**Product**
A hand-tightened bar clamp for joiners and fitters, who hold work for gluing, drilling and riveting. They often set it with one hand while the other holds the work.

**Goals**
- Takes work up to 450 mm wide.
- Reaches at least 100 mm from the bar to the middle of the pressure.
- Final tightening travel: at least 30 mm.
- Presses on faces up to 10° out of parallel.
- Setting it to the width of the work takes 35 N or less, and it keeps that setting, held any way up, until it is tightened.

**Loads**
- Clamping force: at least 3 kN, held with the hand off.
- Hand effort: a twist gives 8 N m; a squeeze gives 200 N over 60 mm.
- Full hand effort must leave no permanent bend.
- Mean pressure on the work: at most 6 MPa at 3 kN. Finished timber and paint must not be marked.

**Size and mass**
- Closed, it fits a rack space of 700 × 210 × 40 mm.
- Mass: at most 2.7 kg.
- The handle takes a whole hand: at least 95 mm long.

**Environment**
- Dry indoor workshop, 5 to 40 °C, with dust and wet glue.

**Standards**
- Threads and bought hardware to published standards, so that gauges and spares can be bought.

**Making**
- 10,000 a year.
- We are a hand-tool maker with our own foundry, machine shop and moulding shop.
- We have no draw bench and no rolling machines. Bar comes in stock sections.

## Design

**What 3 kN does out at the reach**

The force acts well off the bar, so bending sizes almost everything. I put the pressure axis 120 mm from the bar. The 33.5 mm pressure face then lies wholly beyond the 100 mm asked for. I aim for 500 mm of opening, which leaves room for a 25 mm batten on each side of 450 mm work.

With both jaws fixed on the bar, the screw would need 450 mm of travel, or 112 turns at 4 mm pitch. A jaw that slides along the bar and a short screw do the same job in seconds, so the clamp takes an F shape.

For tightening I weigh a squeeze lever against a screw. To make 3 kN from 200 N, a lever needs a ratio of 15, and 60 mm of finger travel then gives 4 mm. The bar alone springs by about 7 mm at full opening, so the lever would need several strokes and a ratchet. The screw wins.

I choose Tr16 × 4 to ISO 2904. Its lead angle is atan(4/(π × 14)) = 5.2°, against a friction angle of about 9° at a coefficient of 0.15, so it stays set. Through the thread alone, 8 N m gives 8,000/(7 × tan 14°) = 4.6 kN. I estimate 4.2 kN after friction at the spindle's end. If grease brings the coefficient down to 0.10, the thread gives 5.8 kN, and the frame has to stand that.

The bar's centre is 135 mm from the screw, so the moment is 5,800 × 135 = 783 N m. A 25 × 8 mm bar, even at the shortest reach allowed, sees 5,800 × 112.5/833 + 29 = 812 MPa. I take 30 × 9 mm, 600 mm long. With its side channels and teeth cut, it reaches about 645 MPa at the tooth roots. C45 can be toughened to yield at only about 620, so the bar is of 42CrMo4, toughened to yield at 750 MPa or more.

**Two jaws on one bar**

Both jaws are ductile iron, grade 600-3. Cast aluminium would be lighter, but the fixed jaw's slot rules it out. The iron yields at about 370 MPa, and in a slot only as long as the arm's 31 mm foot the 783 N m moment would peak at 543. A sill under the bar therefore lengthens the slot's floor to 40 mm. It stays below the bar's inner edge, clear of the work. The moment becomes a couple of 29.4 kN over 26.7 mm. Each force presses on a triangle 20 mm long and 9 mm wide, which peaks at 326 MPa.

The arms are I-sections with a 4.5 mm web. The pockets save about 0.4 kg, and solid arms would put the clamp at about 2.8 kg. Just above the bar the arms see roughly 125 MPa at 3 kN.

The fixed jaw is pressed on the bar, its slot 0.08 mm under the bar's height. Friction from the couple, 2 × 29.4 × 0.15 = 8.8 kN, exceeds the thrust of 5.8 kN. A 4 mm cross pin is the safeguard.

**A jaw that slides, locks and mustn't drop**

A pin dropped through holes in the bar would lock the sliding jaw, but it needs a second hand. Instead I let the jaw tip. Thrust on the spindle rocks it by 1.3° until its slot bears at two opposite ends, 21.5 mm apart. Friction alone locks it if that distance is below 2 × 0.15 × 135 = 40 mm. As the bar may get greasy, I also cut saw teeth in its inner edge, 1.5 mm apart and 0.25 mm deep, with the steep flanks facing the fixed jaw.

At 3 kN each end of the slot carries 3,000 × 135/21.5 = 18.8 kN. The tooth crests are only 0.15 mm wide and would crush plain iron, so a hardened sintered pin with five matching teeth sits in the slot's roof. At the other end the iron has a flat land, 5 mm long, on the 5 mm flat of the bar's edge. That is 750 MPa at 3 kN, against about 1,100 to indent confined iron. But the slot's mouth leaves one side open, so the land isn't shown to stand even 3 kN without the hard facing named below.

A jaw this free would fall down an upright bar. A latch would hold it, but has to be released each time. I use a 6 mm ball, pressed on the teeth by a spring. The spring has 0.8 mm wire, a 4.8 mm mean diameter and nine coils, so its rate is 4.1 N/mm; compressed by 7.2 mm it gives 30 N. Ball and slot floor both rub, so the jaw holds at least 2 × 0.15 × 30 = 9 N. I estimate that jaw and screw weigh 7 N.

The ball stands outside the slot, so the spring leans the free jaw toward the work and keeps the hard teeth clear. It also stands 12 mm, exactly eight pitches, from the hard pin, and so lines up the teeth before they bite.

**Screw end, faces and handle**

The spindle is C45 with a 10 mm ball end, which passes the nut's 12 mm bore. It can therefore be screwed in from the handle side with its handle already on. A steel swivel plate is crimped behind the ball. The 7 mm stem meets the lip at acos(3.5/5.1) − 30° = 16.7°, so I rate the tilt at 16°. At full opening and 3 kN the bar bends by 3° and the jaw rocks by 1.3°; with 10° of work that makes 14.3°.

Red HDPE covers both faces, because glue hardly sticks to it and it is softer than paint or hardwood finishes. The steel disc behind the cap is 29 mm across, so the pressure is 3,000/660 = 4.5 MPa.

The handle is a hollow polypropylene core moulded on the spindle's knurled tang, with a skin of thermoplastic elastomer and a welded end cap. A solid core would sink and cool slowly, so the hub stands on four spokes.

**Making 10,000 a year without a draw bench**

The bar is round-edged bright flat, ordered to h9 in height because the press fit depends on it. Stock flats are usually 8 or 10 mm thick, so a merchant must confirm 9 mm before release, or the bar and both slots be redesigned for 10. Channels and teeth are milled, then the bar is toughened, zinc plated and at once baked at 200 °C, as hydrogen from the plating can make steel this strong brittle. The jaws are sand cast on their sides, parted in the middle plane, with 1° of draft outside and 6° in the pockets. Slots are broached, the sliding jaw's twice, the second time rocked. The bores and thread are machined, and the fits masked from the powder coat.

The spindle is turned and its thread cut. Swivel plate, cross pin and the sleeve that keeps the ball captive are cold headed in C10C steel. At this volume moulds pay for the plastic pieces. The ball is bought, as is the stop rivet, a DIN 660 4 × 12.

Assembly runs in this order:
1. Press the fixed jaw on the bar and drive the pin.
2. Mould core and grip on the spindle, and weld the end cap.
3. Press the toothed pin into the sliding jaw, then fit spring, ball and sleeve.
4. Grease the spindle, screw it in, crimp the swivel plate and snap on its cap.
5. Slide the jaw on, set the stop rivet and push on the pad.

**Check against the brief**

- Opening 450 mm: met, 504 mm with the spindle back.
- Reach 100 mm: met, 120 mm.
- Tightening travel 30 mm: met, 35 mm.
- Faces 10° out: met at 3 kN, with 16° of tilt, once the screw is a turn forward of its back stop. Fully drawn back, the swivel lies against the boss and can't tilt. At 5.8 kN and full opening the bar bends by nearly 6°, which makes 17°, so the stem meets the lip and must be slimmed.
- Sliding force 35 N: to be tested. I estimate 16 N at a friction coefficient of 0.15 and 29 N at 0.3. Up an upright bar the jaw's 7 N comes on top, and 36 N is too much, so the spring must be weakened once a latch holds the jaw.
- Free jaw stays put: not met with wet glue on the bar, and to be tested on a dry one. The margin is 9 N against 7 N on a dry bar. On an oiled one it holds only once the ball has seated in a tooth gap, so the bar must stay dry. Wet glue won't leave it so: at a friction coefficient of 0.10 the lock holds only 2 × 0.10 × 30 = 6 N. Before release the jaw needs a latch after all, released by the hand that slides it, as a spring strong enough to hold it would use up the 35 N allowed for sliding. Still to be worked out are its catch on the bar, a trigger within that hand's reach, and how the jaw stays free to rock while it is latched.
- 3 kN from 8 N m: met by calculation, about 4.2 kN.
- Held with the hand off: to be tested on a greased thread. At a friction coefficient of 0.10 the friction angle is only 5.9°, against the lead angle of 5.2°.
- No permanent bend at full effort: not met. At the 5.8 kN of a greased thread the bar passes, at about 645 MPa against 750, and so do the arms, at about 240 against 370. The fixed jaw's slot isn't shown to pass: its 326 against 370 leaves out the press fit's own pressure, which has still to be added. If the sum passes 370, the sill must be lengthened. The sliding jaw's land reaches about 1,450, past even the 1,100 of confined iron, and will bed in. Before release it must be faced with hard steel. Still to be worked out are the facing's size and how it is held, as the land ends at the slot's mouth and has only 9 mm of iron under it. The model lacks this facing and the latch.
- Pressure 6 MPa: met, 4.5 MPa. Marking is to be tested on finished samples.
- Rack space 700 × 210 × 40 mm: met, 600 × 184 × 36 mm.
- Mass 2.7 kg: met, 2.4 kg.
- Handle 95 mm: met, 109.5 mm.
- Dust, glue and 5 to 40 °C: to be tested. Nothing is sealed, and the shallow teeth will need brushing out.
- Standard threads and hardware: met, with the thread to ISO 2904, the rivet to DIN 660 and the ball to ISO 3290.

design.py (build123d, millimetres) builds the pieces and their assembly, and ends with product, the parts list, where each made piece names the folder of its shop programs. Its other words: bodies: what moves as one, the first standing still; joins: how the copies of a body hold; joints: a tree, each at 0 in the pose drawn; after: joints that move first; holds_by: the pair that keeps a setting, or hand, or load; stops: copies that meet at the end of a range; followers: pushed along until they touch; springs: their two ends; order: each copy with the way it comes from, and how far; show: about six seconds of the product at work; stands: false if it is held, hung or bolted down; set: formed after fitting; yearly: how many are made in a year; spec: the ratings, loads, sizes and flows of such a product; turn: leaves its place by turning; lead: screwed in along its way.

FILE: design.py
"""F-clamp, 500 opening x 120 throat, with an anti-drop ball in the sliding jaw."""
from math import cos, radians, sin, sqrt, tan

from build123d import *


THROAT = 120
FOOT = 14  # the jaws reach this far past the rail's outer edge

RAIL_L, RAIL_H, RAIL_T, RAIL_R, END_R = 600, 30, 9, 2, 3
LEAD_L, LEAD_ANGLE = 1.2, 30  # leads the rail into the fixed jaw
CHANNEL_FLAT, CHANNEL_R, CHANNEL_DEPTH = 10, 3, 1
TEETH, FIRST_GAP, TOOTH_PITCH = 372, 35, 1.5
TOOTH_GAP, TOOTH_RAMP, TOOTH_END = 1.35, 11, 0.6  # saw teeth, whose steep flanks face the fixed jaw
TOOTH_DEPTH = TOOTH_GAP * sin(radians(TOOTH_RAMP)) * cos(radians(TOOTH_RAMP))
RIVET_X, RIVET_D, RIVET_HOLE = 587, 4, 4.1
RIVET_HEAD_D, RIVET_HEAD_H, RIVET_MEETS = 7, 2.4, 2.7  # the slot's edge meets the dome this far from its axis
RAIL_WEB = RAIL_T - 2 * CHANNEL_DEPTH
RAIL_MID, RAIL_TOP = FOOT + RAIL_H / 2, FOOT + RAIL_H
AXIS = RAIL_TOP + THROAT

# Both jaws; each is drawn lying on its parting plane, x along the rail, y up from the foot
JAW_W, KNEE, WEB = 24, 120, 4.5
CAST_DRAFT, POCKET_DRAFT, RIB_DRAFT = 1, 6, 25
EDGE_R, BLEND_R, CORNER_R = 1.2, 1.5, 2.5
NARROWS_FROM = 100
POCKET_FOOT, FLANGE = 57, 4
RIB_W, RIB_H, RIB_PITCH = 5.5, 1.5, 10
PANEL_TOP, PANEL_CORNER, PANEL_DEPTH, PANEL_DRAFT = 46.5, 10, 1.5, 35
TOE_H = 1
PANEL_FACE = JAW_W / 2 - PANEL_DEPTH
RAIL_SEAT = Plane((0, RAIL_MID, 0), x_dir=(0, 0, -1), z_dir=(1, 0, 0))

# Fixed jaw and its pin
FIXED_L, BACK_FLANGE, BACK_BEVEL = 31, 7, (3, 4.5)
TIP_X, TIP_Y, TIP_W = 23, 170, 18
PLATE_BACK, PLATE_FACE, PLATE_W, PLATE_FOOT = 27.5, 33, 29.5, 143
PLATE_STOCK, RECESS_FOOT, RECESS_W, RECESS_R = 2, 171, 12, 3.5
SILL_TO, SILL_FOOT, SILL_TOP, SILL_W = 40, 4, 40, 16  # lengthens the slot's floor, below the rail's inner edge
GRIP_EDGES, GRIP_SIDES, SEAT_PLAY = 0.08, 0.01, 0.3  # interference, H7 on a bar drawn to h9 in height; play in the channels
PIN_X, PIN_HOLE, PIN_HEAD_D, PIN_HEAD_H = FIXED_L / 2, 4, 5, 1.6
PIN_D, PIN_L = 4.09, 20  # over the knurl, tight in the jaw's reamed cheeks
PIN_CLEAR = 4.4  # the rail is drilled apart from the jaw, so its hole clears the pin

# Sliding jaw
SLIDER_L, NECK_L, NECK_Y, NECK_W = 30, 20, 155, 18
BOSS_D, BOSS_L, BEAD_D, BEAD_L = 24, 24, 25, 7
NOTCH_W, NOTCH_H, NOTCH_R = 12, 5, 3
LUG_L, LUG_W, LUG_FOOT, LUG_SHOULDER, LUG_TOP = 13, 12, 46, 62, 72
ARROW, ARROW_H = [(0, 0), (3.5, 4), (1.5, 4), (1.5, 10), (-1.5, 10), (-1.5, 4), (-3.5, 4)], 0.8
SLOT_PLAY, ROOF_PLAY = 0.2, 0.25  # a side, and over the teeth
ROCK, LAND = 1.3, 5  # under load the jaw rocks so far, and lies flat on a land at the work end of its slot's floor
ROCKED = Pos(LAND, FOOT) * Rot(Z=ROCK) * Pos(-LAND, -FOOT)

# Biting pin: hard teeth in the slot's roof, which clear the rail's until the jaw rocks
BITE_X, BITE_Y, BITE_D, BITE_GRIP = 24, 46.7, 8, 0.04
BITE_TEETH, BITE_W, BITE_TIP, BITE_DEPTH, BITE_LEAD = 5, 10, 0.05, 18.5, (0.2, 0.6)
BITE_RISE = (ROCKED.inverse() * Pos(BITE_X, BITE_Y)).position.Y - RAIL_TOP

# Anti-drop lock; the ball stands a whole number of teeth from the biting pin, and so lines it up with them
LOCK_X, LOCK_BORE, LOCK_DEPTH, LOCK_BALL = BITE_X + 8 * TOOTH_PITCH, 6.2, 15, 6
LOCK_MOUTH, LOCK_LIP = 45.3, 0.3
SLEEVE_D, SLEEVE_L, SLEEVE_SEAT, SLEEVE_GRIP = 8, 7, 7.5, 0.07
SPRING_D, SPRING_WIRE, SPRING_COILS, SPRING_FREE = 5.6, 0.8, 9, 19
LOCK_Z = RAIL_TOP + LOCK_BALL / 2
SPRING_FOOT = LOCK_Z + sqrt(LOCK_BALL ** 2 - (SPRING_D - 2 * SPRING_WIRE) ** 2) / 2
SPRING_L = LUG_FOOT + LOCK_DEPTH - SPRING_FOOT

# Spindle, z from the centre of its ball; thread Tr16 x 4 to ISO 2904
THREAD_D, PITCH, ROOT_D, ROOT_W, FLANK = 16, 4, 11.5, 1.4, 15
CREST_H, CREST_W = 0.55, 0.6  # the rounding at each side of a crest
NUT_BORE, NUT_MOUTH = THREAD_D - PITCH, 16.5
BALL_D, STEM_D, STEM_END = 10, 7, 4.5
THREAD_START, THREAD_END, FULL_TURNS, RUN_OUT = 9, 60.5, 14, 45
GROOVE_START = 4
SHANK_D, TAPER_L, HANDLE_Z = 14, 2, 73
TANG_D, TANG_L = 12, 42  # a diamond knurl locks it in the handle

# Swivel plate and cap, z from the centre of the ball
DISC_D, DISC_T, DISC_FACE = 29, 4, -11.5
HUB_D, HUB_END, SOCKET_D, LIP_T, LIP_ANGLE = 18, 1, 10.2, 1.4, 30
CAP_D, CAP_H, CAP_FLOOR = 33.5, 9, 2.5
CAP_PLAY, BARB, BARB_LAND, BARB_FLANK = 0.1, 0.5, 0.4, 40  # the flank lets the bead strip off the mould's core
MOULD_DRAFT = 1

# Jaw pad
PAD_BACK, PAD_FACE, PAD_W, PAD_WALL = 24.5, 35.5, 36, 2.2
PAD_FOOT, PAD_TOP, PAD_CROWN_R, PAD_EDGE_R, PAD_HEEL_R = 140, 184, 33, 0.8, 2
WINDOW_W, WINDOW_TOP = 21, 173
SLEEVE_DRAFT = 0.5  # the pad leans by as much, so that its face stands square to the rail
PAD_BARB, BARB_W, CATCH_GAP = 0.8, 10, 0.8  # the gap takes up the cast plate's height

# Handle, z from the collar's face
COLLAR_D, COLLAR_L, COLLAR_R, STEP_R = 27, 7.5, 2, 1.2
GRIP_FROM, GRIP_TO, GRIP_D = 11.5, 98, (33, 35.5, 30.5)
END_RING_TO, END_RING_D = 102.5, 29.5
DOME_D, DOME_H, DOME_R, DOME_FLAT = 28, 7, 8, 21
OVAL_L, OVAL_W, OVAL_R, OVAL_DEPTH, OVAL_TURN = 50, 15, 6.5, 0.4, 20
FACE_LEAN = 0.3  # the collar's faces are slightly coned, for draft
CORE_D, CORE_FLATS = (28, 29.5, 27.5), 28.5  # under the grip, which is a skin of 1.5 to 3
HOLLOW_D, HOLLOW_FLOOR, HOLLOW_DRAFT = 24.5, 4, 0.5
HANDLE_WALL, SPOKE_T, SPIGOT_L = 2, 1.5, 5
WELD_GRIP, WELD_L = 0.25, 1.5  # shear joint: a band at the root of the end cap's spigot, which melts in the weld

BALL_X = PAD_FACE + CAP_FLOOR - DISC_FACE
SLIDER_X = 63.5


def rail_outline(thickness=RAIL_T, height=RAIL_H, channel=CHANNEL_DEPTH):
    """The rail's section, or that of a slot for it; thickness along x."""
    with BuildSketch() as section:
        RectangleRounded(thickness, height, RAIL_R)
        if channel:
            with GridLocations(2 * (RAIL_T - channel), 0, 2, 1):
                RectangleRounded(RAIL_T, CHANNEL_FLAT + 2 * CHANNEL_R, CHANNEL_R, mode=Mode.SUBTRACT)
    return section.sketch


def saw_teeth(count):
    """Points along so many gaps below y = 0; the first gap's middle is at the origin."""
    root = TOOTH_GAP / 2 - TOOTH_DEPTH * tan(radians(TOOTH_RAMP))
    return [(k * TOOTH_PITCH + x, y) for k in range(count) for x, y in ((-TOOTH_GAP / 2, 0), (root, -TOOTH_DEPTH), (TOOTH_GAP / 2, 0))]


def make_rail():
    lead = LEAD_L * tan(radians(LEAD_ANGLE))
    with BuildPart() as rail:
        with BuildSketch(Plane.YZ):
            add(rail_outline())
        extrude(amount=RAIL_L)
        # The edges taper into the fixed jaw; the free end's round corners lift the lock ball on
        with BuildSketch(Plane.XZ) as side:
            Polygon((0, 0), (RAIL_L, 0), (RAIL_L, RAIL_H / 2), (LEAD_L, RAIL_H / 2), (0, RAIL_H / 2 - lead), align=None)
            mirror(about=Plane.XZ)
            fillet([v for v in side.vertices().group_by(Axis.X)[-1] if abs(v.Y) > 1], END_R)
        extrude(amount=RAIL_T, both=True, mode=Mode.INTERSECT)
        # The sides taper at both ends
        with BuildSketch():
            with Locations((RAIL_L / 2, 0)), GridLocations(RAIL_L, RAIL_T, 2, 2):
                Polygon((-LEAD_L, 0), (0, -lead), (LEAD_L, 0), (0, lead), align=None)
        extrude(amount=RAIL_H, both=True, mode=Mode.SUBTRACT)
        for x, d in ((PIN_X, PIN_CLEAR), (RIVET_X, RIVET_HOLE)):
            with Locations(Plane.XZ * Pos(x, 0)):
                Hole(d / 2)
        # Serrations on the inner edge; the round corners are drawn flat where the teeth run out on them
        with BuildSketch(Plane.YZ.offset(FIRST_GAP - TOOTH_PITCH) * Pos(Y=RAIL_H / 2)):
            Polygon((RAIL_T / 2 - RAIL_R, 0), (RAIL_T / 2, 0), (RAIL_T / 2, -TOOTH_END), align=None)
            mirror(about=Plane.YZ)
        extrude(amount=(TEETH + 1) * TOOTH_PITCH, mode=Mode.SUBTRACT)
        with BuildSketch(Plane.XZ * Pos(FIRST_GAP, RAIL_H / 2)):
            Polygon(*saw_teeth(TEETH), (RAIL_L, 1), (-FIRST_GAP, 1), align=None)
        extrude(amount=RAIL_T, both=True, mode=Mode.SUBTRACT)
    return rail.part


def half_arm(outline, narrow_y, narrow_w, pocket, panel, bevel=None):
    """One side of an I-section arm: narrowed toward its tip, with a ribbed pocket and a shallow panel."""
    top = JAW_W / 2
    with BuildPart() as hollow:
        with BuildSketch(Plane.XY.offset(top)) as mouth:
            Polygon(*pocket, align=None)
            fillet(mouth.vertices(), CORNER_R)
        extrude(amount=WEB / 2 - top)
        draft(hollow.faces().filter_by(Axis.Z, reverse=True), Plane.XY.offset(top), -POCKET_DRAFT)
        fillet(hollow.edges().group_by(Axis.Z)[0], EDGE_R)
        with BuildSketch(Plane.XY.offset(WEB / 2)):
            with Locations(((pocket[0][0] + pocket[1][0]) / 2, KNEE)), GridLocations(RIB_PITCH, 0, 2, 1):
                Rectangle(RIB_W, AXIS)
        extrude(amount=RIB_H, taper=RIB_DRAFT, mode=Mode.SUBTRACT)
    with BuildPart() as arm:
        with BuildSketch():
            Polygon(*outline, align=None)
        extrude(amount=JAW_W, taper=CAST_DRAFT)
        # The side curves in toward the tip
        sag = top - narrow_w / 2
        radius = ((narrow_y - NARROWS_FROM) ** 2 + sag ** 2) / (2 * sag)
        with BuildSketch(Plane.YZ):
            with BuildLine():
                side = JernArc((NARROWS_FROM, top), (1, 0), radius, -9)
                Polyline(side @ 0, (0, top), (0, JAW_W), ((side @ 1).X, JAW_W), side @ 1)
            make_face()
        extrude(amount=FIXED_L, mode=Mode.SUBTRACT)
        if bevel:
            back = [e for e in arm.edges() if e.bounding_box().min.Z > WEB and e.bounding_box().max.X < PLATE_BACK]
            chamfer(back, *bevel)
        fillet([e for e in arm.edges() if e.center().Z > 1 and abs(e.center().Y - NARROWS_FROM) > 1], EDGE_R)
        add(hollow.part, mode=Mode.SUBTRACT)
        fillet(arm.edges(Select.NEW), EDGE_R)
        with BuildSketch(Plane.XY.offset(top)) as recess:
            Polygon(*panel, align=None)
            fillet(recess.vertices(), CORNER_R)
        extrude(amount=-PANEL_DEPTH, taper=PANEL_DRAFT, mode=Mode.SUBTRACT)
        # The panel's foot is cut back, so that the flanges stand out as toes
        with BuildSketch(Plane.XY.offset(top)):
            with Locations(((panel[0][0] + panel[1][0]) / 2, 0)):
                Trapezoid(panel[1][0] - panel[0][0] + 2 * TOE_H, 2 * TOE_H, 45)
        extrude(amount=-top, taper=CAST_DRAFT, mode=Mode.SUBTRACT)
    return arm.part


def fixed_jaw_casting():
    front = FIXED_L - FLANGE
    outline = [(0, 0), (FIXED_L, 0), (FIXED_L, WINDOW_TOP), (TIP_X, TIP_Y), (0, KNEE)]
    apex = KNEE + (PLATE_BACK - BACK_FLANGE) * (TIP_Y - KNEE) / TIP_X
    pocket = [(BACK_FLANGE, POCKET_FOOT), (PLATE_BACK, POCKET_FOOT), (PLATE_BACK, apex), (BACK_FLANGE, KNEE)]
    panel = [(BACK_FLANGE, -FOOT), (front, -FOOT), (front, PANEL_TOP - PANEL_CORNER),
             (front - PANEL_CORNER, PANEL_TOP), (BACK_FLANGE, PANEL_TOP)]
    with BuildPart() as sill:
        with BuildSketch() as plan:
            Polygon((front + 1, SILL_FOOT), (SILL_TO, SILL_FOOT), (SILL_TO, SILL_TOP), (front + 1, SILL_TOP), align=None)
            fillet(plan.vertices().group_by(Axis.X)[-1], 2)
        extrude(amount=SILL_W / 2, taper=CAST_DRAFT)
        fillet(sill.edges().group_by(Axis.Z)[-1], EDGE_R)
    with BuildPart() as jaw:
        # The plate that carries the pad, crowned like it
        with BuildSketch():
            face = PLATE_FACE + PLATE_STOCK
            Polygon((PAD_BACK + PAD_WALL + CAP_PLAY, PLATE_FOOT), (face, PLATE_FOOT), (face, PAD_TOP),
                    (PLATE_BACK + CAP_PLAY, PAD_TOP), align=None)
        extrude(amount=PLATE_W / 2, taper=CAST_DRAFT)
        with BuildSketch(Plane.YZ):
            with Locations((PAD_TOP - PAD_CROWN_R, 0)):
                Circle(PAD_CROWN_R - PAD_WALL)
        extrude(amount=PAD_FACE, mode=Mode.INTERSECT)
        fillet(jaw.edges().group_by(Axis.Z)[-1], EDGE_R)
        add(half_arm(outline, TIP_Y, TIP_W, pocket, panel, BACK_BEVEL))
        add(sill.part)
        fillet([e for e in jaw.edges(Select.NEW) if e.center().Z > 1], BLEND_R)
        mirror(about=Plane.XY)
    return jaw.part


def seat_outline():
    """The fixed jaw's slot bears on the whole width of the rail's edges, round corners included."""
    return rail_outline(RAIL_T - GRIP_SIDES, RAIL_H - GRIP_EDGES, CHANNEL_DEPTH - SEAT_PLAY)


def make_fixed_jaw():
    with BuildPart() as jaw:
        add(fixed_jaw_casting())
        # The plate is faced, and recessed for the land in the pad
        with Locations((PLATE_FACE, PLATE_FOOT - 1, 0)):
            Box(2 * PLATE_STOCK, AXIS, 2 * PLATE_W, align=(Align.MIN, Align.MIN, Align.CENTER), mode=Mode.SUBTRACT)
        with BuildSketch(Plane.YZ.offset(PLATE_FACE)):
            with Locations((PAD_TOP, 0)):
                RectangleRounded(2 * (PAD_TOP - RECESS_FOOT), RECESS_W, RECESS_R)
        extrude(amount=-PAD_BARB, mode=Mode.SUBTRACT)
        with BuildSketch(RAIL_SEAT):
            add(seat_outline())
        extrude(amount=SILL_TO + 1, mode=Mode.SUBTRACT)
        with Locations((PIN_X, RAIL_MID)):
            Hole(PIN_HOLE / 2)
    return jaw.part


def sliding_jaw_casting():
    back, pocket_top = SLIDER_L - FLANGE, NECK_Y - FLANGE
    outline = [(0, 0), (SLIDER_L, 0), (SLIDER_L, KNEE), (NECK_L - 1, NECK_Y + FLANGE), (0, NECK_Y + FLANGE)]
    pocket = [(FLANGE, POCKET_FOOT), (back, POCKET_FOOT), (back, KNEE), (NECK_L - 3, pocket_top), (FLANGE, pocket_top)]
    panel = [(FLANGE, -FOOT), (back, -FOOT), (back, PANEL_TOP),
             (FLANGE + PANEL_CORNER, PANEL_TOP), (FLANGE, PANEL_TOP - PANEL_CORNER)]
    with BuildPart() as lug:
        with BuildSketch() as plan:
            end = SLIDER_L + LUG_L
            Polygon((back + 1, LUG_FOOT), (end, LUG_FOOT), (end, LUG_SHOULDER), (back + 1, LUG_TOP), align=None)
            fillet(plan.vertices().group_by(Axis.X)[-1], 2)
        extrude(amount=LUG_W / 2, taper=CAST_DRAFT)
        fillet(lug.edges().group_by(Axis.Z)[-1], EDGE_R)
        # A raised arrow points at the lock ball
        with BuildSketch(Plane((LOCK_X, LUG_FOOT + 2, LUG_W / 2))):
            Polygon(*ARROW, align=None)
        extrude(amount=ARROW_H, taper=POCKET_DRAFT)
    with BuildPart() as jaw:
        add(half_arm(outline, NECK_Y, NECK_W, pocket, panel))
        add(lug.part)
        fillet([e for e in jaw.edges(Select.NEW) if e.center().Z > 1], BLEND_R)
        mirror(about=Plane.XY)
        # Boss, with a bead round its handle end
        lean = BOSS_D / 2 * tan(radians(2 * CAST_DRAFT))
        with BuildSketch(Plane((0, AXIS, 0))) as boss:
            with BuildLine():
                bead = ThreePointArc((BOSS_L - BEAD_L, BOSS_D / 2), (BOSS_L - BEAD_L / 2, BEAD_D / 2), (BOSS_L - lean, BOSS_D / 2))
                Polyline(bead @ 0, (0, BOSS_D / 2), (-lean, 0), (BOSS_L, 0), bead @ 1)
            make_face()
            fillet(boss.vertices().group_by(Axis.Y)[-1], EDGE_R)
        revolve(axis=Axis((0, AXIS, 0), (1, 0, 0)))
        fillet(jaw.edges(Select.NEW), BLEND_R)
    return jaw.part


def slot_outline():
    return Pos(Y=ROOF_PLAY / 2) * rail_outline(RAIL_T + 2 * SLOT_PLAY, RAIL_H + ROOF_PLAY, channel=0)


def make_sliding_jaw():
    with BuildPart() as jaw:
        add(sliding_jaw_casting())
        # Notch between the feet
        with BuildSketch(RAIL_SEAT):
            with Locations((0, -RAIL_MID)):
                RectangleRounded(NOTCH_W, 2 * NOTCH_H, NOTCH_R)
        extrude(amount=SLIDER_L, mode=Mode.SUBTRACT)
        # The slot has room for the rail as the jaw slides, and as it is rocked
        with BuildSketch(RAIL_SEAT.offset(-1), ROCKED * RAIL_SEAT.offset(-1).location):
            add(slot_outline())
        extrude(amount=SLIDER_L + LUG_L, mode=Mode.SUBTRACT)
        # Blind bore for the biting pin, from the far side
        with BuildSketch(Plane((BITE_X, BITE_Y, -JAW_W / 2))):
            Circle(BITE_D / 2)
        extrude(amount=BITE_DEPTH, mode=Mode.SUBTRACT)
        # Nut, tapped Tr16 x 4; the front countersink clears the swivel's lip
        with Locations(Plane((BOSS_L, AXIS, 0), z_dir=(1, 0, 0)), Plane((0, AXIS, 0), z_dir=(-1, 0, 0))):
            CounterSinkHole(THREAD_D / 2, NUT_MOUTH / 2, counter_sink_angle=90)
        # Bore for the lock's spring, counterbored for its sleeve
        with Locations(Plane((LOCK_X, LUG_FOOT, 0), z_dir=(0, -1, 0))):
            Hole(SLEEVE_D / 2, SLEEVE_SEAT)
            with Locations((0, 0, -SLEEVE_SEAT)):
                CounterSinkHole(LOCK_BORE / 2, SLEEVE_D / 2, LOCK_DEPTH - SLEEVE_SEAT, 118)
    return jaw.part


def biting_pin_side(stock=0):
    """The pin's round side as (r, z): ground, with a lead-in, or plain and larger by the grinding stock."""
    r, end = (BITE_D + BITE_GRIP) / 2 + stock, BITE_W / 2
    return [(r, -PANEL_FACE), (r, end)] if stock else [(r, -PANEL_FACE), (r, end - BITE_LEAD[1]), (r - BITE_LEAD[0], end)]


def make_biting_pin(stock=0):
    """z from the slot's middle. Its teeth are the counterpart of the rail's; its round head closes the bore."""
    with BuildPart() as pin:
        with BuildSketch(Plane.XZ):
            Polygon((0, -PANEL_FACE), *biting_pin_side(stock), (0, BITE_W / 2), align=None)
        revolve(axis=Axis.Z)
        with BuildSketch(Plane((-(BITE_TEETH - 1) / 2 * TOOTH_PITCH, -BITE_RISE, -BITE_W / 2))):
            Polygon((-BITE_D, 0), *saw_teeth(BITE_TEETH), (2 * BITE_D, 0), (2 * BITE_D, -BITE_D), (-BITE_D, -BITE_D), align=None)
            with Locations((0, BITE_TIP - TOOTH_DEPTH)):
                Rectangle(4 * BITE_D, BITE_D, align=(Align.CENTER, Align.MAX))
        extrude(amount=BITE_W, mode=Mode.SUBTRACT)
    return pin.part


def thread_turn(cone=0):
    """One turn of the trapezoidal groove between round crests; on a cone, the run-out where it climbs out of the shank."""
    deep, slope = (THREAD_D - ROOT_D) / 2, tan(radians(FLANK))
    shoulder = Vector(deep - CREST_H, ROOT_W / 2 + (deep - CREST_H) * slope)
    crest, clear = shoulder + (CREST_H, CREST_W), deep + 0.5
    with BuildPart() as groove:
        with BuildLine():
            Helix(PITCH, clear if cone else PITCH, ROOT_D / 2, cone_angle=cone)
        with BuildSketch(Plane.XZ * Pos(X=ROOT_D / 2)):
            with BuildLine():
                Line((0, ROOT_W / 2), shoulder)
                TangentArc(shoulder, crest, tangent=(1, slope))
                Line(crest, (clear, crest.Y))
                mirror(about=Plane.XZ)
                Line((0, -ROOT_W / 2), (0, ROOT_W / 2))
                Line((clear, -crest.Y), (clear, crest.Y))
            make_face()
        sweep(is_frenet=True)
    return groove.part

def spindle_blank():
    """Ball, stem, cone, thread blank and shank."""
    end = HANDLE_Z + TANG_L
    with BuildPart() as blank:
        with BuildSketch(Plane.XZ):
            Circle(BALL_D / 2)
            split(bisect_by=Plane.YZ)
            Polygon((0, 0), (STEM_D / 2, 0), (STEM_D / 2, STEM_END), (THREAD_D / 2, THREAD_START),
                    (THREAD_D / 2, THREAD_END), (SHANK_D / 2, THREAD_END + TAPER_L),
                    (SHANK_D / 2, HANDLE_Z + TAPER_L), (TANG_D / 2, HANDLE_Z + 2 * TAPER_L),
                    (TANG_D / 2, end), (0, end), align=None)
        revolve(axis=Axis.Z)
    return blank.part


def make_spindle():
    turn = thread_turn()
    with BuildPart() as spindle:
        add(spindle_blank())
        for k in range(FULL_TURNS):
            add(Pos(Z=GROOVE_START + k * PITCH) * turn, mode=Mode.SUBTRACT)
        add(Pos(Z=GROOVE_START + FULL_TURNS * PITCH) * thread_turn(RUN_OUT), mode=Mode.SUBTRACT)
    return spindle.part


def make_swivel_plate(open_lip=0):
    """As crimped behind the ball; with open_lip, the lip still stands straight, up to that z."""
    inner, outer = SOCKET_D / 2, SOCKET_D / 2 + LIP_T
    root = (sqrt(outer ** 2 - HUB_END ** 2), HUB_END)
    mouth = Vector(cos(radians(LIP_ANGLE)), sin(radians(LIP_ANGLE)))
    with BuildPart() as plate:
        with BuildSketch(Plane.XZ) as profile:
            with BuildLine():
                Polyline((0, -inner), (0, DISC_FACE), (DISC_D / 2, DISC_FACE), (DISC_D / 2, DISC_FACE + DISC_T),
                         (HUB_D / 2, DISC_FACE + DISC_T), (HUB_D / 2, HUB_END), root)
                if open_lip:
                    Polyline(root, (root[0], open_lip), (inner, open_lip), (inner, 0))
                    RadiusArc((inner, 0), (0, -inner), inner)
                else:
                    RadiusArc(mouth * outer, root, outer)
                    Line(mouth * outer, mouth * inner)
                    RadiusArc(mouth * inner, (0, -inner), inner)
            make_face()
            fillet(profile.vertices().filter_by_position(Axis.X, outer, DISC_D), 0.3)
        revolve(axis=Axis.Z)
    return plate.part

def make_swivel_cap():
    """z from the working face. The bead snaps behind the swivel plate's rim."""
    bore, bead, seat = DISC_D / 2 + CAP_PLAY, DISC_D / 2 - BARB, CAP_FLOOR + DISC_T
    slope, crest = tan(radians(MOULD_DRAFT)), seat + (bore - bead) / tan(radians(BARB_FLANK))
    with BuildPart() as cap:
        with BuildSketch(Plane.XZ) as profile:
            Polygon((0, 0), (CAP_D / 2 - CAP_H * slope, 0), (CAP_D / 2, CAP_H), (bore, CAP_H), (bead, crest + BARB_LAND),
                    (bead, crest), (bore, seat), (bore - DISC_T * slope, CAP_FLOOR), (0, CAP_FLOOR), align=None)
            fillet(profile.vertices().sort_by(Axis.X)[-2], 1)
        revolve(axis=Axis.Z)
    return cap.part


def pad_room():
    """The T-slot in the pad, open at its foot and through the window in its back; x from the plate's face."""
    depth, catch, window = PLATE_FACE - PAD_BACK - PAD_WALL, PLATE_FOOT - PAD_FOOT - CATCH_GAP, WINDOW_TOP - PAD_FOOT
    with BuildPart() as room:
        with BuildSketch():
            Rectangle(depth, PAD_W - 2 * PAD_WALL, align=(Align.MAX, Align.CENTER))
        extrude(amount=PAD_TOP - PAD_FOOT, taper=SLEEVE_DRAFT)
        with BuildSketch(Plane.YZ):
            with Locations((0, PAD_TOP - PAD_FOOT - PAD_CROWN_R)):
                Circle(PAD_CROWN_R - PAD_WALL)
        extrude(amount=PAD_W, both=True, mode=Mode.INTERSECT)
        with Locations((-depth, 0, window / 2)):
            Box(depth, WINDOW_W, window)
        # A barb snaps under the plate; the land in line with it lets the mould's core pass
        with BuildSketch(Plane.XZ):
            Polygon((0, 0), (0, catch), (-PAD_BARB, catch), (-PAD_BARB, catch - 0.5), align=None)
            with Locations((0, window)):
                Rectangle(PAD_BARB, PAD_TOP - WINDOW_TOP, align=(Align.MAX, Align.MIN))
        extrude(amount=BARB_W / 2, both=True, mode=Mode.SUBTRACT)
    return room.part


def make_jaw_pad():
    with BuildPart() as pad:
        with BuildSketch():
            with Locations((PAD_BACK - PLATE_FACE, 0)):
                Rectangle(PAD_FACE - PAD_BACK, PAD_W, align=(Align.MIN, Align.CENTER))
        extrude(amount=PAD_TOP - PAD_FOOT + 1, taper=SLEEVE_DRAFT)
        with BuildSketch(Plane.YZ):
            with Locations((0, PAD_TOP - PAD_FOOT - PAD_CROWN_R)):
                Circle(PAD_CROWN_R)
        extrude(amount=PAD_W, both=True, mode=Mode.INTERSECT)
        fillet(pad.edges().group_by(Axis.Z)[0].sort_by(Axis.X)[-1], PAD_HEEL_R)
        fillet(pad.edges().filter_by_position(Axis.Z, PAD_HEEL_R + 1, PAD_TOP), PAD_EDGE_R)
        add(pad_room(), mode=Mode.SUBTRACT)
    return pad.part


def barrel(diameters):
    """A round body over the grip's length, through its diameters at the front, the middle and the back."""
    stations = (GRIP_FROM, (GRIP_FROM + GRIP_TO) / 2, GRIP_TO)
    with BuildPart() as body:
        with BuildSketch(Plane.XZ):
            with BuildLine():
                belly = ThreePointArc(*[(d / 2, z) for d, z in zip(diameters, stations)])
                Polyline(belly @ 1, (0, GRIP_TO), (0, GRIP_FROM), belly @ 0)
            make_face()
        revolve(axis=Axis.Z)
    return body.part


def core_barrel():
    """Two flats key the grip to it."""
    with BuildPart() as body:
        add(barrel(CORE_D))
        Box(GRIP_D[1], CORE_FLATS, 2 * GRIP_TO, mode=Mode.INTERSECT)
    return body.part


def handle_ends():
    """The stepped collar and the end ring, which the grip leaves bare."""
    with BuildPart() as ends:
        with BuildSketch(Plane.XZ) as profile:
            Polygon((0, 0), (SHANK_D / 2 + 1, 0), (COLLAR_D / 2 - FACE_LEAN, FACE_LEAN), (COLLAR_D / 2, COLLAR_L),
                    (GRIP_D[0] / 2, COLLAR_L + FACE_LEAN), (GRIP_D[0] / 2, GRIP_FROM), (0, GRIP_FROM + 2 * FACE_LEAN), align=None)
            fillet(profile.vertices().group_by(Axis.Y)[1], COLLAR_R)
            fillet(profile.vertices().filter_by_position(Axis.Y, COLLAR_L - 1, COLLAR_L + 1), STEP_R)
            Polygon((0, GRIP_TO - 2 * FACE_LEAN), (GRIP_D[2] / 2, GRIP_TO), (END_RING_D / 2, END_RING_TO), (0, END_RING_TO), align=None)
        revolve(axis=Axis.Z)
    return ends.part


def handle_hollow():
    """The room in the core, open at the back; a hub round the tang stands in it on four spokes."""
    with BuildPart() as hollow:
        with BuildSketch(Plane.XY.offset(END_RING_TO)):
            Circle(HOLLOW_D / 2)
        extrude(amount=HOLLOW_FLOOR - END_RING_TO, taper=HOLLOW_DRAFT)
        with BuildSketch(Plane.XY.offset(TANG_L + HANDLE_WALL)):
            Circle(TANG_D / 2 + HANDLE_WALL)
        extrude(amount=-TANG_L, taper=-HOLLOW_DRAFT, mode=Mode.SUBTRACT)
        for turn in (0, 90):
            with BuildSketch(Plane.XY.offset(TANG_L + HANDLE_WALL)):
                Rectangle(HOLLOW_D, SPOKE_T, rotation=turn)
            extrude(amount=-TANG_L, taper=-HOLLOW_DRAFT, mode=Mode.SUBTRACT)
    return hollow.part


def make_handle_core():
    with BuildPart() as core:
        add(core_barrel())
        add(handle_ends())
        add(handle_hollow(), mode=Mode.SUBTRACT)
        add(Pos(Z=-HANDLE_Z) * spindle_blank(), mode=Mode.SUBTRACT)
    return core.part


def grip_skin():
    """The barrel with a shallow oval panel in each side."""
    with BuildPart() as skin:
        add(barrel(GRIP_D))
        with BuildSketch(Plane.XZ):
            with Locations((0, (GRIP_FROM + GRIP_TO) / 2)):
                RectangleRounded(OVAL_W, OVAL_L, OVAL_R)
        extrude(amount=GRIP_D[1], both=True, mode=Mode.SUBTRACT)
        add(barrel([d - 2 * OVAL_DEPTH for d in GRIP_D]))
    return skin.part


def make_grip():
    with BuildPart() as grip:
        add(grip_skin())
        add(core_barrel(), mode=Mode.SUBTRACT)
        add(handle_ends(), mode=Mode.SUBTRACT)
    return grip.part


def make_end_cap(melt=0):
    """The glossy dome that closes the handle, z from the core's end; its spigot is welded in the hollow."""
    spigot, lean = HOLLOW_D / 2, SPIGOT_L * tan(radians(HOLLOW_DRAFT))
    inside = spigot - HANDLE_WALL
    # As moulded, the band is wider than the hollow by melt; as welded, it is flush
    root, band_lean = spigot + melt / 2, WELD_L * tan(radians(MOULD_DRAFT))
    band = [(root, 0), (root - band_lean, -WELD_L), (spigot, -WELD_L - melt)] if melt else [(root, 0)]
    with BuildPart() as cap:
        with BuildSketch(Plane.XZ) as profile:
            with BuildLine():
                dome = RadiusArc((DOME_FLAT / 2, DOME_H), (DOME_D / 2, 0), DOME_R)
                Polyline(dome @ 1, *band, (spigot - lean, -SPIGOT_L), (inside + 5 * lean, -SPIGOT_L),
                         (inside, DOME_H - HANDLE_WALL), (0, DOME_H - HANDLE_WALL), (0, DOME_H), dome @ 0)
            make_face()
            fillet(profile.vertices().group_by(Axis.Y)[-2].sort_by(Axis.X)[-1], 1)
        revolve(axis=Axis.Z)
    return cap.part


def make_jaw_pin():
    with BuildPart() as pin:
        with BuildSketch(Plane.XZ):
            with BuildLine():
                dome = TangentArc((0, PIN_HEAD_H), (PIN_HEAD_D / 2, 0.3), tangent=(1, 0))
                Polyline(dome @ 1, (PIN_HEAD_D / 2, 0), (PIN_D / 2, 0), (PIN_D / 2, 1 - PIN_L),
                         (PIN_D / 2 - 0.4, -PIN_L), (0, -PIN_L), dome @ 0)
            make_face()
        revolve(axis=Axis.Z)
    return pin.part


def make_stop_rivet():
    with BuildPart() as rivet:
        with BuildSketch(Plane.XZ):
            with BuildLine():
                dome = TangentArc((0, RIVET_HEAD_H), (RIVET_HEAD_D / 2, 0), tangent=(1, 0))
                Polyline(dome @ 1, (RIVET_D / 2, 0), (RIVET_D / 2, -RAIL_WEB / 2), (0, -RAIL_WEB / 2), dome @ 0)
            make_face()
        revolve(axis=Axis.Z)
        mirror(about=Plane.XY.offset(-RAIL_WEB / 2))
    return rivet.part


def make_lock_ball():
    with BuildPart() as ball:
        Sphere(LOCK_BALL / 2)
    return ball.part


def make_lock_sleeve():
    """z from its mouth, whose lip keeps the ball captive: off the rail, the ball comes out 0.3 further."""
    inner, outer = LOCK_BORE / 2, (SLEEVE_D + SLEEVE_GRIP) / 2
    with BuildPart() as sleeve:
        with BuildSketch(Plane.XZ) as profile:
            Polygon((inner - LOCK_LIP, 0), (outer, 0), (outer, SLEEVE_L), (inner, SLEEVE_L), (inner, 3 * LOCK_LIP),
                    (inner - LOCK_LIP, LOCK_LIP), align=None)
            fillet(profile.vertices().group_by(Axis.X)[-1], LOCK_LIP)
        revolve(axis=Axis.Z)
    return sleeve.part


def make_lock_spring():
    with BuildPart() as spring:
        with BuildSketch():
            Circle(SPRING_D / 2)
            Circle(SPRING_D / 2 - SPRING_WIRE, mode=Mode.SUBTRACT)
        extrude(amount=SPRING_L)
    return spring.part


if __name__ == "__main__":
    upright = Rot(X=90)
    on_axis = Pos(BALL_X, 0, AXIS) * Rot(Y=90)
    on_shank = on_axis * Pos(Z=HANDLE_Z) * Rot(Z=-OVAL_TURN)
    assembly = Compound(children=[
        Pos(Z=RAIL_MID) * make_rail(),  # Rail-1
        upright * make_fixed_jaw(),  # Fixed jaw-1
        Pos(PIN_X, -PANEL_FACE, RAIL_MID) * upright * make_jaw_pin(),  # Jaw pin-1
        Pos(PLATE_FACE, 0, PAD_FOOT) * Rot(Y=SLEEVE_DRAFT) * make_jaw_pad(),  # Jaw pad-1
        Pos(RIVET_X, -RAIL_WEB / 2, RAIL_MID) * upright * make_stop_rivet(),  # Stop rivet-1
        Pos(X=SLIDER_X) * upright * make_sliding_jaw(),  # Sliding jaw-1
        Pos(SLIDER_X + BITE_X, 0, BITE_Y) * upright * Rot(Z=ROCK) * make_biting_pin(),  # Biting pin-1
        Pos(SLIDER_X + LOCK_X, 0, LOCK_Z) * make_lock_ball(),  # Lock ball-1
        Pos(SLIDER_X + LOCK_X, 0, SPRING_FOOT) * make_lock_spring(),  # Lock spring-1
        Pos(SLIDER_X + LOCK_X, 0, LOCK_MOUTH) * make_lock_sleeve(),  # Lock sleeve-1
        on_axis * make_spindle(),  # Spindle-1
        on_shank * make_handle_core(),  # Handle core-1
        on_shank * make_grip(),  # Grip-1
        on_shank * Pos(Z=END_RING_TO) * make_end_cap(),  # End cap-1
        on_axis * make_swivel_plate(),  # Swivel plate-1
        on_axis * Pos(Z=DISC_FACE - CAP_FLOOR) * make_swivel_cap(),  # Swivel cap-1
    ])

# The jaw's travel and the spindle's back-off give an opening of 504. The spindle's stroke is 35: from the swivel's
# hub on the boss to where the thread's run-out meets the nut, whose crests the thicker shank can't pass.
TRAVEL = RIVET_X - RIVET_MEETS - SLIDER_X - SLIDER_L
BACK_OFF = -(SLIDER_X - BALL_X - HUB_END) / PITCH * 360
ADVANCE = (BALL_X + GROOVE_START + FULL_TURNS * PITCH - SLIDER_X - BOSS_L) / PITCH * 360
CLAMP_N = 3000
RED = "#d8140f plastic"
product = {
    "name": "F-clamp 500 x 120",
    "yearly": 10000,
    "pieces": {
        "Rail": {"folder": "rail", "material": "steel 42CrMo4", "finish": "zinc steel"},
        # Both jaws are of grade 600-3, and their paint is a powder coat
        "Fixed jaw": {"folder": "fixed_jaw", "material": "ductile iron", "finish": "#55585c paint"},
        "Sliding jaw": {"folder": "sliding_jaw", "material": "ductile iron", "finish": "#55585c paint",
                        "threads": [{"male": False, "d": THREAD_D, "pitch": PITCH, "from": [0, AXIS, 0], "to": [BOSS_L, AXIS, 0]}]},
        "Biting pin": {"folder": "biting_pin", "material": "sintered steel", "finish": "blackened steel"},
        "Spindle": {"folder": "spindle", "material": "steel C45", "finish": "nickel"},
        "Swivel plate": {"folder": "swivel_plate", "material": "cold-heading steel C10C", "finish": "zinc steel", "set": True},
        "Swivel cap": {"folder": "swivel_cap", "material": "HDPE", "finish": RED},
        "Jaw pad": {"folder": "jaw_pad", "material": "HDPE", "finish": RED},
        "Handle core": {"folder": "handle_core", "material": "PP", "finish": "black plastic"},
        "Grip": {"folder": "grip", "material": "TPE", "finish": RED},
        "End cap": {"folder": "end_cap", "material": "PP", "finish": "black plastic"},
        "Jaw pin": {"folder": "jaw_pin", "material": "cold-heading steel C10C", "finish": "zinc steel"},
        "Lock sleeve": {"folder": "lock_sleeve", "material": "cold-heading steel C10C", "finish": "zinc steel"},
        "Lock spring": {"folder": "lock_spring", "material": "spring steel", "finish": "blackened steel"},
        "Lock ball": {"bought": f"BALL {LOCK_BALL}"},
        "Stop rivet": {"bought": f"RIVET {RIVET_D}x{RAIL_WEB}"},  # named by its grip, as set; before setting it is a DIN 660 4 x 12
    },
    "bodies": {
        "frame": ["Rail-1", "Fixed jaw-1", "Jaw pin-1", "Jaw pad-1", "Stop rivet-1"],
        "jaw": ["Sliding jaw-1", "Biting pin-1", "Lock spring-1", "Lock sleeve-1"],
        "ball": ["Lock ball-1"],
        "spindle": ["Spindle-1", "Handle core-1", "Grip-1", "End cap-1"],
        "swivel": ["Swivel plate-1", "Swivel cap-1"],
    },
    "joins": [
        # The fixed jaw's slot carries the moment, and the pin keeps the jaw on
        ["Rail-1", "Fixed jaw-1", "press"], ["Jaw pin-1", "Fixed jaw-1", "press"],
        ["Biting pin-1", "Sliding jaw-1", "press"], ["Lock sleeve-1", "Sliding jaw-1", "press"],
        ["Jaw pad-1", "Fixed jaw-1", "snap"], ["Handle core-1", "Spindle-1", "overmould"],
        ["Grip-1", "Handle core-1", "overmould"], ["Swivel cap-1", "Swivel plate-1", "snap"],
        ["End cap-1", "Handle core-1", "weld"],  # ultrasonic
    ],
    "joints": [
        # The lock spring leans the free jaw 0.5 degrees toward the work, with the pin's teeth clear; 8 N on the swivel rock it
        # the other way, into mesh. It closes 13 further with the spindle backed off. Neither is a joint
        {"name": "slide", "type": "slide", "on": "frame", "moves": "jaw", "at": [SLIDER_X + SLIDER_L / 2, 0, RAIL_MID],
         "axis": [1, 0, 0], "range": [0, TRAVEL], "holds_by": ["Sliding jaw-1", "Rail-1"]},
        # The ball, which holds the unloaded jaw, also rolls as it rides over the teeth
        {"name": "lock", "type": "slide", "on": "jaw", "moves": "ball", "at": [SLIDER_X + LOCK_X, 0, LUG_FOOT],
         "axis": [0, 0, 1], "range": [-0.3, 0.9]},
        {"name": "screw", "type": "screw", "on": "jaw", "moves": "spindle", "at": [SLIDER_X + BOSS_L / 2, 0, AXIS],
         "axis": [-1, 0, 0], "pitch": PITCH, "range": [BACK_OFF, ADVANCE], "after": {"slide": 60}},
        {"name": "swivel", "type": "ball", "on": "spindle", "moves": "swivel", "at": [BALL_X, 0, AXIS], "axis": [-1, 0, 0],
         "range": {"tilt": [-16, 16], "lean": [-16, 16], "turn": [-180, 180]}, "after": {"slide": 60}},
    ],
    "stops": [
        {"joint": "slide", "at": 0, "between": ["Swivel cap-1", "Jaw pad-1"]},
        {"joint": "slide", "at": TRAVEL, "between": ["Sliding jaw-1", "Stop rivet-1"]},
        {"joint": "screw", "at": BACK_OFF, "between": ["Swivel plate-1", "Sliding jaw-1"]},
    ],
    "followers": [{"joint": "lock", "between": ["Lock ball-1", "Rail-1"], "toward": -1}],
    "springs": [{"copy": "Lock spring-1", "from": ["ball", [SLIDER_X + LOCK_X, 0, SPRING_FOOT]],
                 "to": ["jaw", [SLIDER_X + LOCK_X, 0, SPRING_FOOT + SPRING_L]]}],
    "order": [
        {"put": ["Rail-1"]},
        {"put": ["Fixed jaw-1"], "from": [-1, 0, 0], "travel": 50},
        {"put": ["Jaw pin-1"], "from": [0, -1, 0], "travel": 25},
        {"group": "screw", "steps": [
            {"put": ["Spindle-1"]},
            # Core and grip are moulded in place, not pushed on
            {"put": ["Handle core-1"], "from": [1, 0, 0], "travel": 85},
            {"put": ["Grip-1"], "from": [1, 0, 0], "travel": 110},
            {"put": ["End cap-1"], "from": [1, 0, 0], "travel": 125}]},
        {"group": "slider", "steps": [
            {"put": ["Sliding jaw-1"]},
            {"put": ["Biting pin-1"], "from": [0, 1, 0], "travel": 20},  # a toothed gauge in the slot sets it square
            {"put": ["Lock spring-1"], "from": [0, 0, -1], "travel": 65},
            {"put": ["Lock ball-1"], "from": [0, 0, -1], "travel": 55},
            {"put": ["Lock sleeve-1"], "from": [0, 0, -1], "travel": 55},  # pressed to a height gauged from the slot
            {"put": ["@screw"], "from": [1, 0, 0], "travel": 50, "lead": PITCH, "at": [SLIDER_X, 0, AXIS]},  # greased
            {"put": ["Swivel plate-1"], "from": [-1, 0, 0], "travel": 15},  # greased, then crimped
            {"put": ["Swivel cap-1"], "from": [-1, 0, 0], "travel": 10}]},
        {"put": ["@slider"], "from": [1, 0, 0], "travel": 570},
        {"put": ["Stop rivet-1"], "from": [0, -1, 0], "travel": 15},  # its second head is formed in place
        {"put": ["Jaw pad-1"], "from": [0, 0, 1], "travel": 50},
    ],
    "show": [
        {"move": {"screw": -720}, "seconds": 1},
        {"move": {"slide": 400}, "seconds": 1.3},
        {"move": {"swivel.tilt": 12}, "seconds": 0.4},
        {"move": {"swivel.tilt": 0}, "seconds": 0.4},
        {"move": {"slide": 4 * PITCH}, "seconds": 1.3},
        {"move": {"screw": 4 * 360}, "seconds": 2.2},
    ],
    "stands": False,  # held in the hand, then hangs on the work
    "spec": {
        "size": [RAIL_L, PAD_W, PAD_TOP], "grams": 2400,
        "loads": [{"on": "Jaw pad-1", "newtons": CLAMP_N, "way": [-1, 0, 0], "at": [PAD_FACE, 0, AXIS]},
                  {"on": "Swivel cap-1", "newtons": CLAMP_N, "way": [1, 0, 0], "at": [PAD_FACE, 0, AXIS]},
                  {"joint": "screw", "newton_metres": 8}],
    },
}
